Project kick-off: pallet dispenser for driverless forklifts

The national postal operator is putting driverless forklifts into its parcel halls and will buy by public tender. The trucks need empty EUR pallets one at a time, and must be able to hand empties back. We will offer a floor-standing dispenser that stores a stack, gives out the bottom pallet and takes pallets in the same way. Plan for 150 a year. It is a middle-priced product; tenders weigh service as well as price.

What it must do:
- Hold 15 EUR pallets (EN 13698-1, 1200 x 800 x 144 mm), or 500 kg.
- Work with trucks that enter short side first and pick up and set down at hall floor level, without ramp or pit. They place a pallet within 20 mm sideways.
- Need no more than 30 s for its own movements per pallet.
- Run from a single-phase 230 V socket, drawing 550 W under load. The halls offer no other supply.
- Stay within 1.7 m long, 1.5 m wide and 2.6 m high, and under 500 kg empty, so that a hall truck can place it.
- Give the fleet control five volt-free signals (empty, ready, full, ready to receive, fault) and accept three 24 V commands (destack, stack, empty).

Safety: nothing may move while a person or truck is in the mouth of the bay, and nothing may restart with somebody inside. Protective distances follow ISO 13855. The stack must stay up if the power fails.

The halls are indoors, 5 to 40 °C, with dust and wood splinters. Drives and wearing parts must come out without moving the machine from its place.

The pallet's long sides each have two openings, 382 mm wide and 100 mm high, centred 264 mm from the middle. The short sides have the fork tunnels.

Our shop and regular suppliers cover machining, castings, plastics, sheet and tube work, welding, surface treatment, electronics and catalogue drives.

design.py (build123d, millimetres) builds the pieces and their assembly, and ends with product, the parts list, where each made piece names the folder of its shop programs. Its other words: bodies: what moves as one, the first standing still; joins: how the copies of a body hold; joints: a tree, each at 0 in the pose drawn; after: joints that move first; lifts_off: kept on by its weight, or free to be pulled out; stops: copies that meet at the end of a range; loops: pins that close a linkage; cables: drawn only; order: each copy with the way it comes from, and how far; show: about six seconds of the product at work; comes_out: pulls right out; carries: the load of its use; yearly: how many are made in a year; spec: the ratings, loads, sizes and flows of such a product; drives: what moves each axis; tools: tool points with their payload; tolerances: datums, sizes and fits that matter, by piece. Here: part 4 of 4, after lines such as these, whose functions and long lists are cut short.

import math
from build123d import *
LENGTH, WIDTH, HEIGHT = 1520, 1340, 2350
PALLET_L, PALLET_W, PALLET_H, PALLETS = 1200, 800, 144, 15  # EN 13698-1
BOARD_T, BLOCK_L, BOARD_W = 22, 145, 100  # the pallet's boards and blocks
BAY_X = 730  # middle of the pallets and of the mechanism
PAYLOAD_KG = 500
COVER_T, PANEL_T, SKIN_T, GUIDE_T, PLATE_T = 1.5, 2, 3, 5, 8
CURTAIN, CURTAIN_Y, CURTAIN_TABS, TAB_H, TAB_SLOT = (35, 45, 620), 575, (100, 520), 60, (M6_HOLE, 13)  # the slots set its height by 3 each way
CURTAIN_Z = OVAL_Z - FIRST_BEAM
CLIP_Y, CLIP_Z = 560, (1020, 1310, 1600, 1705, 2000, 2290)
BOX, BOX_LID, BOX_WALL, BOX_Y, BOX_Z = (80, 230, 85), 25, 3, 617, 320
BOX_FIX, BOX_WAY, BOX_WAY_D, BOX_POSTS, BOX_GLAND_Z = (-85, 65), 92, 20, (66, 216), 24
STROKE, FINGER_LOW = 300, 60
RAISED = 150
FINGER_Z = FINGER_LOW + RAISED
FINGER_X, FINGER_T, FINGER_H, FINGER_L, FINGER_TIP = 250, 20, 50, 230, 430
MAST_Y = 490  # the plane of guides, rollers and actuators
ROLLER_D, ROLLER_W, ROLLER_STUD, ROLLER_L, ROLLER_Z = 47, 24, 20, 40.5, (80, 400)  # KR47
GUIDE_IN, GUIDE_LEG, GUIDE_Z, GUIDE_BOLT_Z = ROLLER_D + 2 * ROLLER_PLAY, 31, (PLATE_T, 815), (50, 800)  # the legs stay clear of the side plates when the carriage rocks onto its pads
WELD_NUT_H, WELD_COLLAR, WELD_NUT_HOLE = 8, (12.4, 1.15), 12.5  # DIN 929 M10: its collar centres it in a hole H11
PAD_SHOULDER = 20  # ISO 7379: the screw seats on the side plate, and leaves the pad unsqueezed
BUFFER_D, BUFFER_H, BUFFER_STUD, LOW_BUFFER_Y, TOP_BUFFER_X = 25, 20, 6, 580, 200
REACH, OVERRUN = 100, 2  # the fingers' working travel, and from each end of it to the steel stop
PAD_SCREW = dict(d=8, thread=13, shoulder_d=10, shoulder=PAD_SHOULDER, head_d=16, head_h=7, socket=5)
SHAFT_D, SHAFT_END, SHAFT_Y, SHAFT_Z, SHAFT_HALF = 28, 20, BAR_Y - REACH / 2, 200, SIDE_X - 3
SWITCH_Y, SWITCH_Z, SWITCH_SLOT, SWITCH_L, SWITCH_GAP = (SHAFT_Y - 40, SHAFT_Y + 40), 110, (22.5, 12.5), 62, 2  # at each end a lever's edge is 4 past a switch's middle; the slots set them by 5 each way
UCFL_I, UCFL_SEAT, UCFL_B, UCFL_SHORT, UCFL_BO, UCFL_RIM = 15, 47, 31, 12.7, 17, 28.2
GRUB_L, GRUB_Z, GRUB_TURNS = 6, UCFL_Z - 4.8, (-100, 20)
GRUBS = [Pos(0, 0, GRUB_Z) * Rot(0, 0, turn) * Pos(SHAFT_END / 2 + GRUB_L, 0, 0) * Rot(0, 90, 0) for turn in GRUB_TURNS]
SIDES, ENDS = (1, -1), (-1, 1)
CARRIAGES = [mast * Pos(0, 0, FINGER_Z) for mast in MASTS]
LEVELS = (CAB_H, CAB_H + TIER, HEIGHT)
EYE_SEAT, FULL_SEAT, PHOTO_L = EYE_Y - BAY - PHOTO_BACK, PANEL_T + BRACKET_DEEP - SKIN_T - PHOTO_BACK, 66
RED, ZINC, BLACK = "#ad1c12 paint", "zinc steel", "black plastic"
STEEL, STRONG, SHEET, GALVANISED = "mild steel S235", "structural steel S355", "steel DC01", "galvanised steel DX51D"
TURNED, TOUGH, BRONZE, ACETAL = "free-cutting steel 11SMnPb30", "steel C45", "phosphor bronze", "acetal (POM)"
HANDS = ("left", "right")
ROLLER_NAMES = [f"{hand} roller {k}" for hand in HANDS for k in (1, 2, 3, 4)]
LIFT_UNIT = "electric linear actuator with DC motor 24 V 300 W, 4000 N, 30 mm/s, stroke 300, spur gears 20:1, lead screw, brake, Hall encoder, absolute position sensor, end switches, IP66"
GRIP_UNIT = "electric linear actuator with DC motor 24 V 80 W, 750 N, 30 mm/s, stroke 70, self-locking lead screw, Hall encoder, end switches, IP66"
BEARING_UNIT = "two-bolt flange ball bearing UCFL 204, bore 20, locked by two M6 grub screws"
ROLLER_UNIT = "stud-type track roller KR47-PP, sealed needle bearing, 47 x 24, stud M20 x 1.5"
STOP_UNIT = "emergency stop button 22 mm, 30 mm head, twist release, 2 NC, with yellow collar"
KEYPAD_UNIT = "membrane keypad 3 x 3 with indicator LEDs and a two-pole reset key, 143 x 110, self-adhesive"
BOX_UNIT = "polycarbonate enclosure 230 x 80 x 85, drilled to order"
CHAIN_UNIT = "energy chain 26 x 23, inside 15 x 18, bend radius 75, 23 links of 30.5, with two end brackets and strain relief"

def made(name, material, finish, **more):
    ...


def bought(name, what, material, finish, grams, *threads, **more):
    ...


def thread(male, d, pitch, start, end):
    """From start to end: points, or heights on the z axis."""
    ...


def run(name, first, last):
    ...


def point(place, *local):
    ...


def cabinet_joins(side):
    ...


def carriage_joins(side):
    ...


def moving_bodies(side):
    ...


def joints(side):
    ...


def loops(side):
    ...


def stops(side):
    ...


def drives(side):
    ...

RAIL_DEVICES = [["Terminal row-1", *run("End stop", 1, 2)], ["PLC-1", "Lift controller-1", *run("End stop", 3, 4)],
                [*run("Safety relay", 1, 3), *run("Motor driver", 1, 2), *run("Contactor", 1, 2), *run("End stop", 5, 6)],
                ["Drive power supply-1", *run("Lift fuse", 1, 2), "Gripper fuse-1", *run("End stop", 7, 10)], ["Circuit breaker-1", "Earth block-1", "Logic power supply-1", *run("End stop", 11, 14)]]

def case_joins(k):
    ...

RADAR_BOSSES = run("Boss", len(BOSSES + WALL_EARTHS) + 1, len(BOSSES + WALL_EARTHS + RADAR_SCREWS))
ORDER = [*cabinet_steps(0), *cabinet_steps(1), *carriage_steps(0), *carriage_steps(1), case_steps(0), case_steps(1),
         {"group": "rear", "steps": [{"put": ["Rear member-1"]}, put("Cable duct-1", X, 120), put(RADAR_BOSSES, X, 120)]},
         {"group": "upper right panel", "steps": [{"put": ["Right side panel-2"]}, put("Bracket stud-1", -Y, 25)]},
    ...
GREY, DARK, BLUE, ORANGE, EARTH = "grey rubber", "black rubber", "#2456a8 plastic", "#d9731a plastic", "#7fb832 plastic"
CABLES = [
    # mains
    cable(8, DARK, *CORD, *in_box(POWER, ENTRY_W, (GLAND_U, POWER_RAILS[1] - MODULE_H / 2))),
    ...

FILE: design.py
GRAB = PALLET_H + PALLET_H - BOARD_T - FINGER_Z - FINGER_H / 2  # the lift's travel until the fingers meet the deck
FLANGE_BOLT = ("serrated hex flange bolt M6 x 12, class 8.8, zinc plated, DIN 6921", "steel, class 8.8", ZINC, 7.5, thread(True, 6, 1, -2, -12))
FLANGE_NUT = ("serrated flange nut M6, class 8, zinc plated, DIN 6923", "steel, class 8", ZINC, 3.8, thread(False, 6, 1, 0, 6))
CURTAIN_THREADS = [thread(False, 6, 1, (0, 0, z - CURTAIN_Z), (0, -11, z - CURTAIN_Z)) for z in CURTAIN_TABS]


def together(joint, value):
    return {f"{hand} {joint}": value for hand in HANDS}


product = {
    "name": "Compatible pallet dispenser",
    "yearly": 150,
    "pieces": {
        **{name: entry for hand in ("Left", "Right") for piece, material in (("cabinet wall", STEEL), ("hood", STEEL), ("side panel", SHEET)) for name, entry in made(f"{hand} {piece}", material, RED).items()},
        **made("Front foot", STEEL, RED), **made("Rear foot", STEEL, RED), **made("Base plate", STEEL, RED), **made("Bulkhead", STEEL, RED), **made("Cable rail", STEEL, RED),
        **made("Lug", STRONG, RED), **made("Curtain tab", STEEL, RED), **made("Sensor plate", STEEL, RED), **made("Boss", STEEL, RED), **made("Guide stop", STEEL, RED), **made("Chain tab", STEEL, RED),
        **made("Cover", SHEET, RED), **made("Rear member", STEEL, RED), **made("Cable duct", SHEET, RED), **made("Rear panel", SHEET, RED), **made("Flare plate", STRONG, RED), **made("Sensor bracket", STEEL, ZINC),
        **made("Guide channel", STEEL, ZINC), **made("Side plate", STRONG, RED), **made("Top tube", STRONG, RED), **made("Tie tube", STRONG, RED),
        **made("Roller spacer", TURNED, ZINC), **made("Side pad", ACETAL, "white plastic"), **made("Actuator pin", TOUGH, ZINC),
        **made("Finger", STRONG, ZINC), **made("Finger slide", BRONZE, "bronze"), **made("Cheek", STEEL, ZINC), **made("Finger bar", TOUGH, ZINC),
        **made("Rock shaft", STRONG, ZINC), **made("Lever", STRONG, ZINC), **made("Crank", STRONG, ZINC),
        **made("Control box", GALVANISED, ZINC), **made("Control lid", GALVANISED, ZINC), **made("Power box", GALVANISED, ZINC), **made("Power lid", GALVANISED, ZINC),
        **made("Interface board", "FR4", "green plastic"),

        **bought("Lift actuator housing", LIFT_UNIT, "aluminium", "dark grey paint", 4400), **bought("Lift actuator rod", LIFT_UNIT, "stainless steel", "chrome", 1100),
        **bought("Gripper actuator housing", GRIP_UNIT, "aluminium", "aluminium", 1100), **bought("Gripper actuator rod", GRIP_UNIT, "stainless steel", "chrome", 300),
        **bought("Track roller stud", ROLLER_UNIT, "bearing steel 100Cr6", "bright steel", 190, thread(True, 20, 1.5, 21 - ROLLER_L, -ROLLER_L)),
        **bought("Track roller ring", ROLLER_UNIT, "bearing steel 100Cr6", "bright steel", 195),
        **bought("Flange bearing housing", BEARING_UNIT, "cast iron", "green paint", 300), **bought("Flange bearing outer ring", BEARING_UNIT, "bearing steel 100Cr6", "bright steel", 88),
        **bought("Flange bearing inner ring", BEARING_UNIT, "bearing steel 100Cr6", "bright steel", 70, *[thread(False, 6, 1, point(p, 0, 0, (UCFL_RIM - SHAFT_END) / 2 - GRUB_L), point(p, 0, 0, -GRUB_L)) for p in GRUBS]),
        **bought("Pad screw", "socket shoulder screw ISO 7379, shoulder 10 x 20, thread M8, class 12.9", "steel, class 12.9", "blackened steel", 27, thread(True, 8, 1.25, -PAD_SHOULDER, -PAD_SHOULDER - PAD_SCREW["thread"])),
        **bought("Guide shim", "pack of slotted alignment shims 50 x 50, slot 13, 3 thick, made up from 0.5 to 6", "stainless steel 304", "bright steel", 49),
        **bought("Chain end bracket", CHAIN_UNIT, "PA6-GF30", BLACK, 12),
        **bought("Buffer", "rubber stop buffer 25 x 20 with one stud M6 x 6", "rubber NR", "black rubber", 18, thread(True, 6, 1, 0, -BUFFER_STUD)),
        **bought("Handle", "recessed snap-in pull handle 120 x 94 for sheet of 1.5", "PA6", "#25282a plastic", 70),
        **bought("Keypad", KEYPAD_UNIT, "PET", "#b4b9bd plastic", 28), **bought("Key", KEYPAD_UNIT, "PET", "#767c80 plastic", 0.6),
        **bought("Emergency stop body", STOP_UNIT, "PA6", "yellow plastic", 18, thread(True, 22, 1.5, -0.5, -13)), **bought("Emergency stop head", STOP_UNIT, "PA6", "#e03a24 plastic", 9),
        **bought("Emergency stop nut", STOP_UNIT, "PA6", "grey plastic", 2, thread(False, 22, 1.5, 0, 6)), **bought("Emergency stop contacts", STOP_UNIT, "PA6", "grey plastic", 28),
        **bought("Light curtain sender", "safety light curtain sender 24 V 3 W, 24 beams at 25, the first 10 from its end, field 600 high", "aluminium", "black paint", 800, *CURTAIN_THREADS),
        **bought("Light curtain receiver", "safety light curtain receiver 24 V 3 W, 24 beams at 25, the first 10 from its end, field 600 high, 2 OSSD", "aluminium", "black paint", 800, *CURTAIN_THREADS),
        **bought("Safety radar", "safety radar sensor for restart prevention, PL d, 24 V 2 W, fan 110 x 30 degrees, range set to 1400, 2 OSSD, cascade input, IP67", "PA6-GF30", "yellow plastic", 220),
        **bought("Photo sensor", "laser photoelectric sensor M18 x 1, 24 V, PNP, class 1, spot 2, lenses 5 wide, background suppression, range 20 to 300", "PBT-GF30", "#2a86d0 plastic", 25, thread(True, 18, 1, 1, PHOTO_L - 1)),
        **bought("Sensor nut", "sensor nut M18 x 1", "brass", "nickel", 8, thread(False, 18, 1, 0, 4)), **bought("Sensor plug", "keyed M12 plug, 4 pins, moulded on its lead", "TPU", BLACK, 12),
        **bought("Gripper switch", "inductive proximity switch M12 x 1, 24 V, PNP, range 4", "brass", "nickel", 30, thread(True, 12, 1, 1, SWITCH_L - 1)),
        **bought("Switch nut", "sensor nut M12 x 1", "brass", "nickel", 4, thread(False, 12, 1, 0, 4)),
        **bought("Junction box", "junction box with four keyed sockets, 24 V 8 A, IP67", "PA6", "grey plastic", 70),
        **bought("Drive power supply", "DIN-rail power supply 230 V to 24 V 960 W, 40 A, class I with earth terminal, short-circuit proof, 110 x 125 x 150", "aluminium", "aluminium", 2470),
        **bought("Logic power supply", "DIN-rail power supply 230 V to 24 V 60 W, 2.5 A, class II", "PC V0", "dark grey plastic", 190),
        **bought("Circuit breaker", "two-pole circuit breaker and mains switch C10, 230 V 10 A", "PA6 V0", "white plastic", 220),
        **bought("Lift fuse", "DIN-rail fuse holder 1P+N, 17.5 wide, with fuse 10 x 38 gG 16 A", "PA6 V0", "white plastic", 70),
        **bought("Gripper fuse", "DIN-rail fuse holder 1P+N, 17.5 wide, with fuse 10 x 38 gG 10 A", "PA6 V0", "white plastic", 70),
        **bought("Earth block", "row of six DIN-rail earth terminal blocks, 4 mm2, 6.2 wide, with end plate", "PA6 V0", EARTH, 110),
        **bought("Safety relay", "two-channel safety relay 24 V for contacts or OSSDs, 17.5 wide, with monitored or automatic reset, feedback loop and status output", "PA6 V0", "yellow plastic", 150),
        **bought("Contactor", "three-pole contactor 40 A DC-1, coil 24 V with Zener suppressor, two mirror contacts", "PA6 V0", "grey plastic", 380),
        **bought("PLC", "compact PLC controller 24 V, 24 inputs, 16 transistor outputs, CAN bus", "PC-ABS V0", "#4a5560 plastic", 380),
        **bought("Terminal row", "row of DIN-rail terminal blocks: 12 two-level of 4 mm2, 32 A, 6.2 wide, with fuse and earth terminals; 21 three-level of 2.5 mm2, 5.2 wide; end plate", "PA6 V0", "light grey plastic", 480),
        **bought("Lift controller", "synchronising motor controller for two DC actuators, 24 V 2 x 15 A, PWM, current limits, Hall and absolute position inputs, a supply input for each channel, separate logic supply, CAN bus", "PA6 V0", "#3d7a4a plastic", 340),
        **bought("Motor driver", "positioning DC motor driver 24 V 6 A, PWM, with current limit, Hall and limit switch inputs, separate logic supply", "PA6 V0", "#3d7a4a plastic", 110),
        **bought("Wiring duct", "slotted wiring duct 25 x 60 with lid, self-adhesive, 208 long", "PVC", "grey plastic", 55),
        **bought("Upright wiring duct", "slotted wiring duct 25 x 60 with lid, self-adhesive, 343 long", "PVC", "grey plastic", 90),
        **bought("Cable entry plate", "snap-in membrane cable entry plate for 24 cables of 3 to 8, cut-out 112 x 36, IP65", "PA6", "light grey plastic", 50),
        **bought("Power entry plate", "snap-in membrane cable entry plate for 9 cables of 3 to 8, cut-out 65 x 36, IP65", "PA6", "light grey plastic", 35),
        **bought("Filter mat", "coarse filter mat 210 x 90 x 5, self-extinguishing polyester, with self-adhesive edge, cut to order", "PET", "white plastic", 3),
        **bought("Top-hat rail", "top-hat rail EN 60715, 35 x 7.5 x 208", GALVANISED, ZINC, 70),
        **bought("End stop", "screw-clamp end bracket for the top-hat rail, 9.5 wide", "PA6 V0", "grey plastic", 8),
        **bought("Earth terminal", "ring cable lug for an M6 stud, crimped on 1.5 mm2", "copper", "tin", 2),
        **bought("Mains plug", "European mains plug CEE 7/7, 16 A, with cord 3 x 1.5 mm2", "PVC", BLACK, 60),
        **bought("Cable gland", "nylon cable gland M20 x 1.5 with strain relief, for cord of 7 to 13", "PA6", "light grey plastic", 12, thread(True, 20, 1.5, 0, -10)),
        **bought("Gland nut", "gland locknut M20 x 1.5, nylon", "PA6", "light grey plastic", 2, thread(False, 20, 1.5, 0, 6)),
        **bought("Grommet", "rubber grommet for a 35 mm hole, 35 x 28, 3 mm panel", "rubber", "black rubber", 4),
        **bought("Duct grommet", "rubber grommet for a 50 mm hole, 50 x 42, 3 mm panel", "rubber", "black rubber", 7),
        **bought("Lead grommet", "rubber grommet for a 14 mm hole, 14 x 6, 3 mm panel", "rubber", "black rubber", 1.6),
        **bought("Plate grommet", "rubber grommet for a 35 mm hole, 35 x 28, 8 mm panel", "rubber", "black rubber", 6),
        **bought("P-clip", "rubber-lined P-clip for a cable of 8, band 15, hole for M6, DIN 3016", "mild steel", ZINC, 6),
        **bought("Cable clip", "self-adhesive cable clip for 5 to 6 mm", "PA6", BLACK, 0.6),
        **bought("Interface box", BOX_UNIT, "PC", "#aab4bd plastic", 250, *[thread(False, 4, 0.7, *(point(p, 0, 0, BOX[2] - BOX_LID - deep) for deep in (0, 12))) for p in GridLocations(*BOX_POSTS, 2, 2)]),
        **bought("Interface box lid", BOX_UNIT, "PC", "#aab4bd plastic", 130),
        **{name: entry for role in ("Cover screw", "Seam bolt", "Rear bolt", "Curtain screw", "Radar screw", "Plate screw", "Earth stud", "Earth screw") for name, entry in bought(role, *FLANGE_BOLT).items()},
        **{name: entry for role in ("Seam nut", "Flare nut", "Rear nut", "Bracket nut", "Earth nut") for name, entry in bought(role, *FLANGE_NUT).items()},
        **bought("Flare bolt", "hex flange bolt M6 x 25, class 8.8, zinc plated, DIN 6921", "steel, class 8.8", ZINC, 10, thread(True, 6, 1, -7, -25)),
        **bought("Guide nut", "hexagon weld nut M10, DIN 929", STEEL, ZINC, 9, thread(False, 10, 1.5, -WELD_COLLAR[1], WELD_NUT_H - WELD_COLLAR[1])),
        **{name: entry for role in ("Cover earth stud", "Bracket stud") for name, entry in bought(
            role, "weld stud M6 x 16, ISO 13918 PT, steel 4.8, copper plated", STEEL, "copper plated steel", 3, thread(True, 6, 1, 2, 16)).items()},
        # finger, slide, pad, guide, chain, junction, clip and grub screws and the buffers are set with medium thread lock
        **{name: {"bought": size} for name, size in {
            "Clinch nut": "CLINCH M6", "Frame bolt": "ISO4017 M10x20", "Frame nut": "ISO7040 M10", "Guide screw": "ISO4017 M10x20", "Clip screw": "ISO7380 M6x8", "Earth washer": "ISO7089 M6",
            "Bearing bolt": "ISO4017 M10x35", "Bearing nut": "ISO7040 M10", "Roller nut": "ISO4035 M20x1.5", "Roller locknut": "ISO4035 M20x1.5", "Slide screw": "ISO4762 M8x40",
            "Chain screw": "ISO7045 M4x8", "Control box nut": "CLINCH M4", "Control lid screw": "ISO7045 M4x8", "Grub screw": "ISO4026 M6x6", "Finger screw": "ISO4026 M8x10", "Pin clip": "DIN6799 9",
            "Junction screw": "ISO7045 M4x8", "Box screw": "ISO7045 M4x12", "Box nut": "ISO10511 M4",
            "Lid screw": "ISO7045 M4x30", "Rail screw": "ISO7045 M4x10", "Rail nut": "ISO10511 M4", "Board screw": "TAPPING 2.9x9.5"}.items()},
        **bought("Pallet", "EUR pallet 1200 x 800 x 144, EN 13698-1", "pine", "pine", 22000, prop=True),
    },
    "bodies": {"frame": [], **moving_bodies(0), **moving_bodies(1), **{name: [f"Track roller ring-{k + 1}"] for k, name in enumerate(ROLLER_NAMES)},
               "bottom pallet": ["Pallet-1"], "stack": run("Pallet", 2, PALLETS)},
    "joins": [*cabinet_joins(0), *cabinet_joins(1), *carriage_joins(0), *carriage_joins(1),
              ["Sensor plate-1", "Right cabinet wall-1", "weld"], *[["Rear member-1", piece, "weld"] for piece in ("Cable duct-1", *RADAR_BOSSES)],  # stitch welds
              ["Keypad-1", "Right hood-1", "glue"], ["Lead grommet-1", "Right hood-1", "snap"], ["Lead grommet-2", "Right cabinet wall-1", "snap"], *case_joins(0), *case_joins(1),
              ["Cover earth stud-1", "Cover-1", "weld"], ["Bracket stud-1", "Right side panel-2", "weld"],  # stud welds
              *[[clip, f"Right side panel-{1 + (z > LEVELS[1])}", "glue"] for clip, z in zip(run("Cable clip", 1, len(CLIP_Z)), CLIP_Z)],
              *[[device, f"Top-hat rail-{k + 1}", "clamp" if device.startswith("End stop") else "snap"] for k, row in enumerate(RAIL_DEVICES) for device in row],
              *[[f"Pallet-{k + 1}", f"Pallet-{k}", "rests"] for k in range(2, PALLETS)]],
    "joints": [*joints(0), *joints(1),
               {"name": "pallet out", "type": "slide", "on": "frame", "moves": "bottom pallet", "at": [BAY_X, 0, 0], "axis": [-1, 0, 0], "range": [0, 1400], "comes_out": True, "after": {"stack": STROKE - RAISED - GRAB}},
               {"name": "stack", "type": "slide", "on": "frame", "moves": "stack", "at": [BAY_X, 0, PALLET_H], "axis": [0, 0, 1], "range": [0, STROKE - RAISED - GRAB], "lifts_off": True}],
    "loops": [*loops(0), *loops(1)],
    "stops": [*stops(0), *stops(1)],
    "drives": [*drives(0), *drives(1)],
    "tools": [{"on": f"Finger-{2 * side + k + 1}", "at": point(CARRIAGES[side], e * FINGER_X, FINGER_TIP + 35, FINGER_H / 2), "payload_kg": PAYLOAD_KG / 4} for side in (0, 1) for k, e in enumerate(ENDS)],
    "cables": CABLES,
    "order": ORDER,
    "show": [{"move": together("gripper", REACH), "seconds": 0.8}, {"move": together("lift", GRAB), "seconds": 0.4},
             {"move": {**together("lift", STROKE - RAISED), "stack": STROKE - RAISED - GRAB}, "seconds": 1}, {"move": {"pallet out": 1400}, "seconds": 1.2},
             {"move": {"pallet out": 0}, "seconds": 1.2}, {"move": {**together("lift", GRAB), "stack": 0}, "seconds": 1}, {"move": together("lift", 0), "seconds": 0.3},
             {"move": together("gripper", 0), "seconds": 0.8}],
    "tolerances": {  # the seats of the bearing units, of the rollers' studs and of the weld nuts
        "Guide channel": {"general": "ISO 2768-mK", "features": [{"at": [GUIDE_T / 2, 0, z], "size": "H11"} for z in GUIDE_BOLT_Z]},
        "Rock shaft": {"general": "ISO 2768-mK", "features": [{"at": [SHAFT_END / 2, 0, e * (SHAFT_HALF - UCFL_B / 2)], "size": "h7", "ra": 1.6} for e in ENDS]},
        "Side plate": {"general": "ISO 2768-mK", "features": [{"at": [MAST_Y, z, 0], "size": "H7"} for z in ROLLER_Z]}},
    "carries": [{"on": run("Finger", 1, 4), "newtons": round(9.81 * PAYLOAD_KG)}],
    "spec": {"size": [LENGTH, WIDTH, HEIGHT], "volts": 230, "watts": 550,
             "grams": 370000,
             "work": [entry for hand in HANDS for entry in (
                 {"drive": f"{hand} lift actuator stroke", "by": "motor", "out": f"{hand} lift", "travel": STROKE, "newtons": 2800, "rated": 4000},
                 {"drive": f"{hand} gripper actuator stroke", "by": "motor", "out": f"{hand} gripper", "travel": REACH + 2 * OVERRUN, "newtons": 300, "rated": 750})]},
}
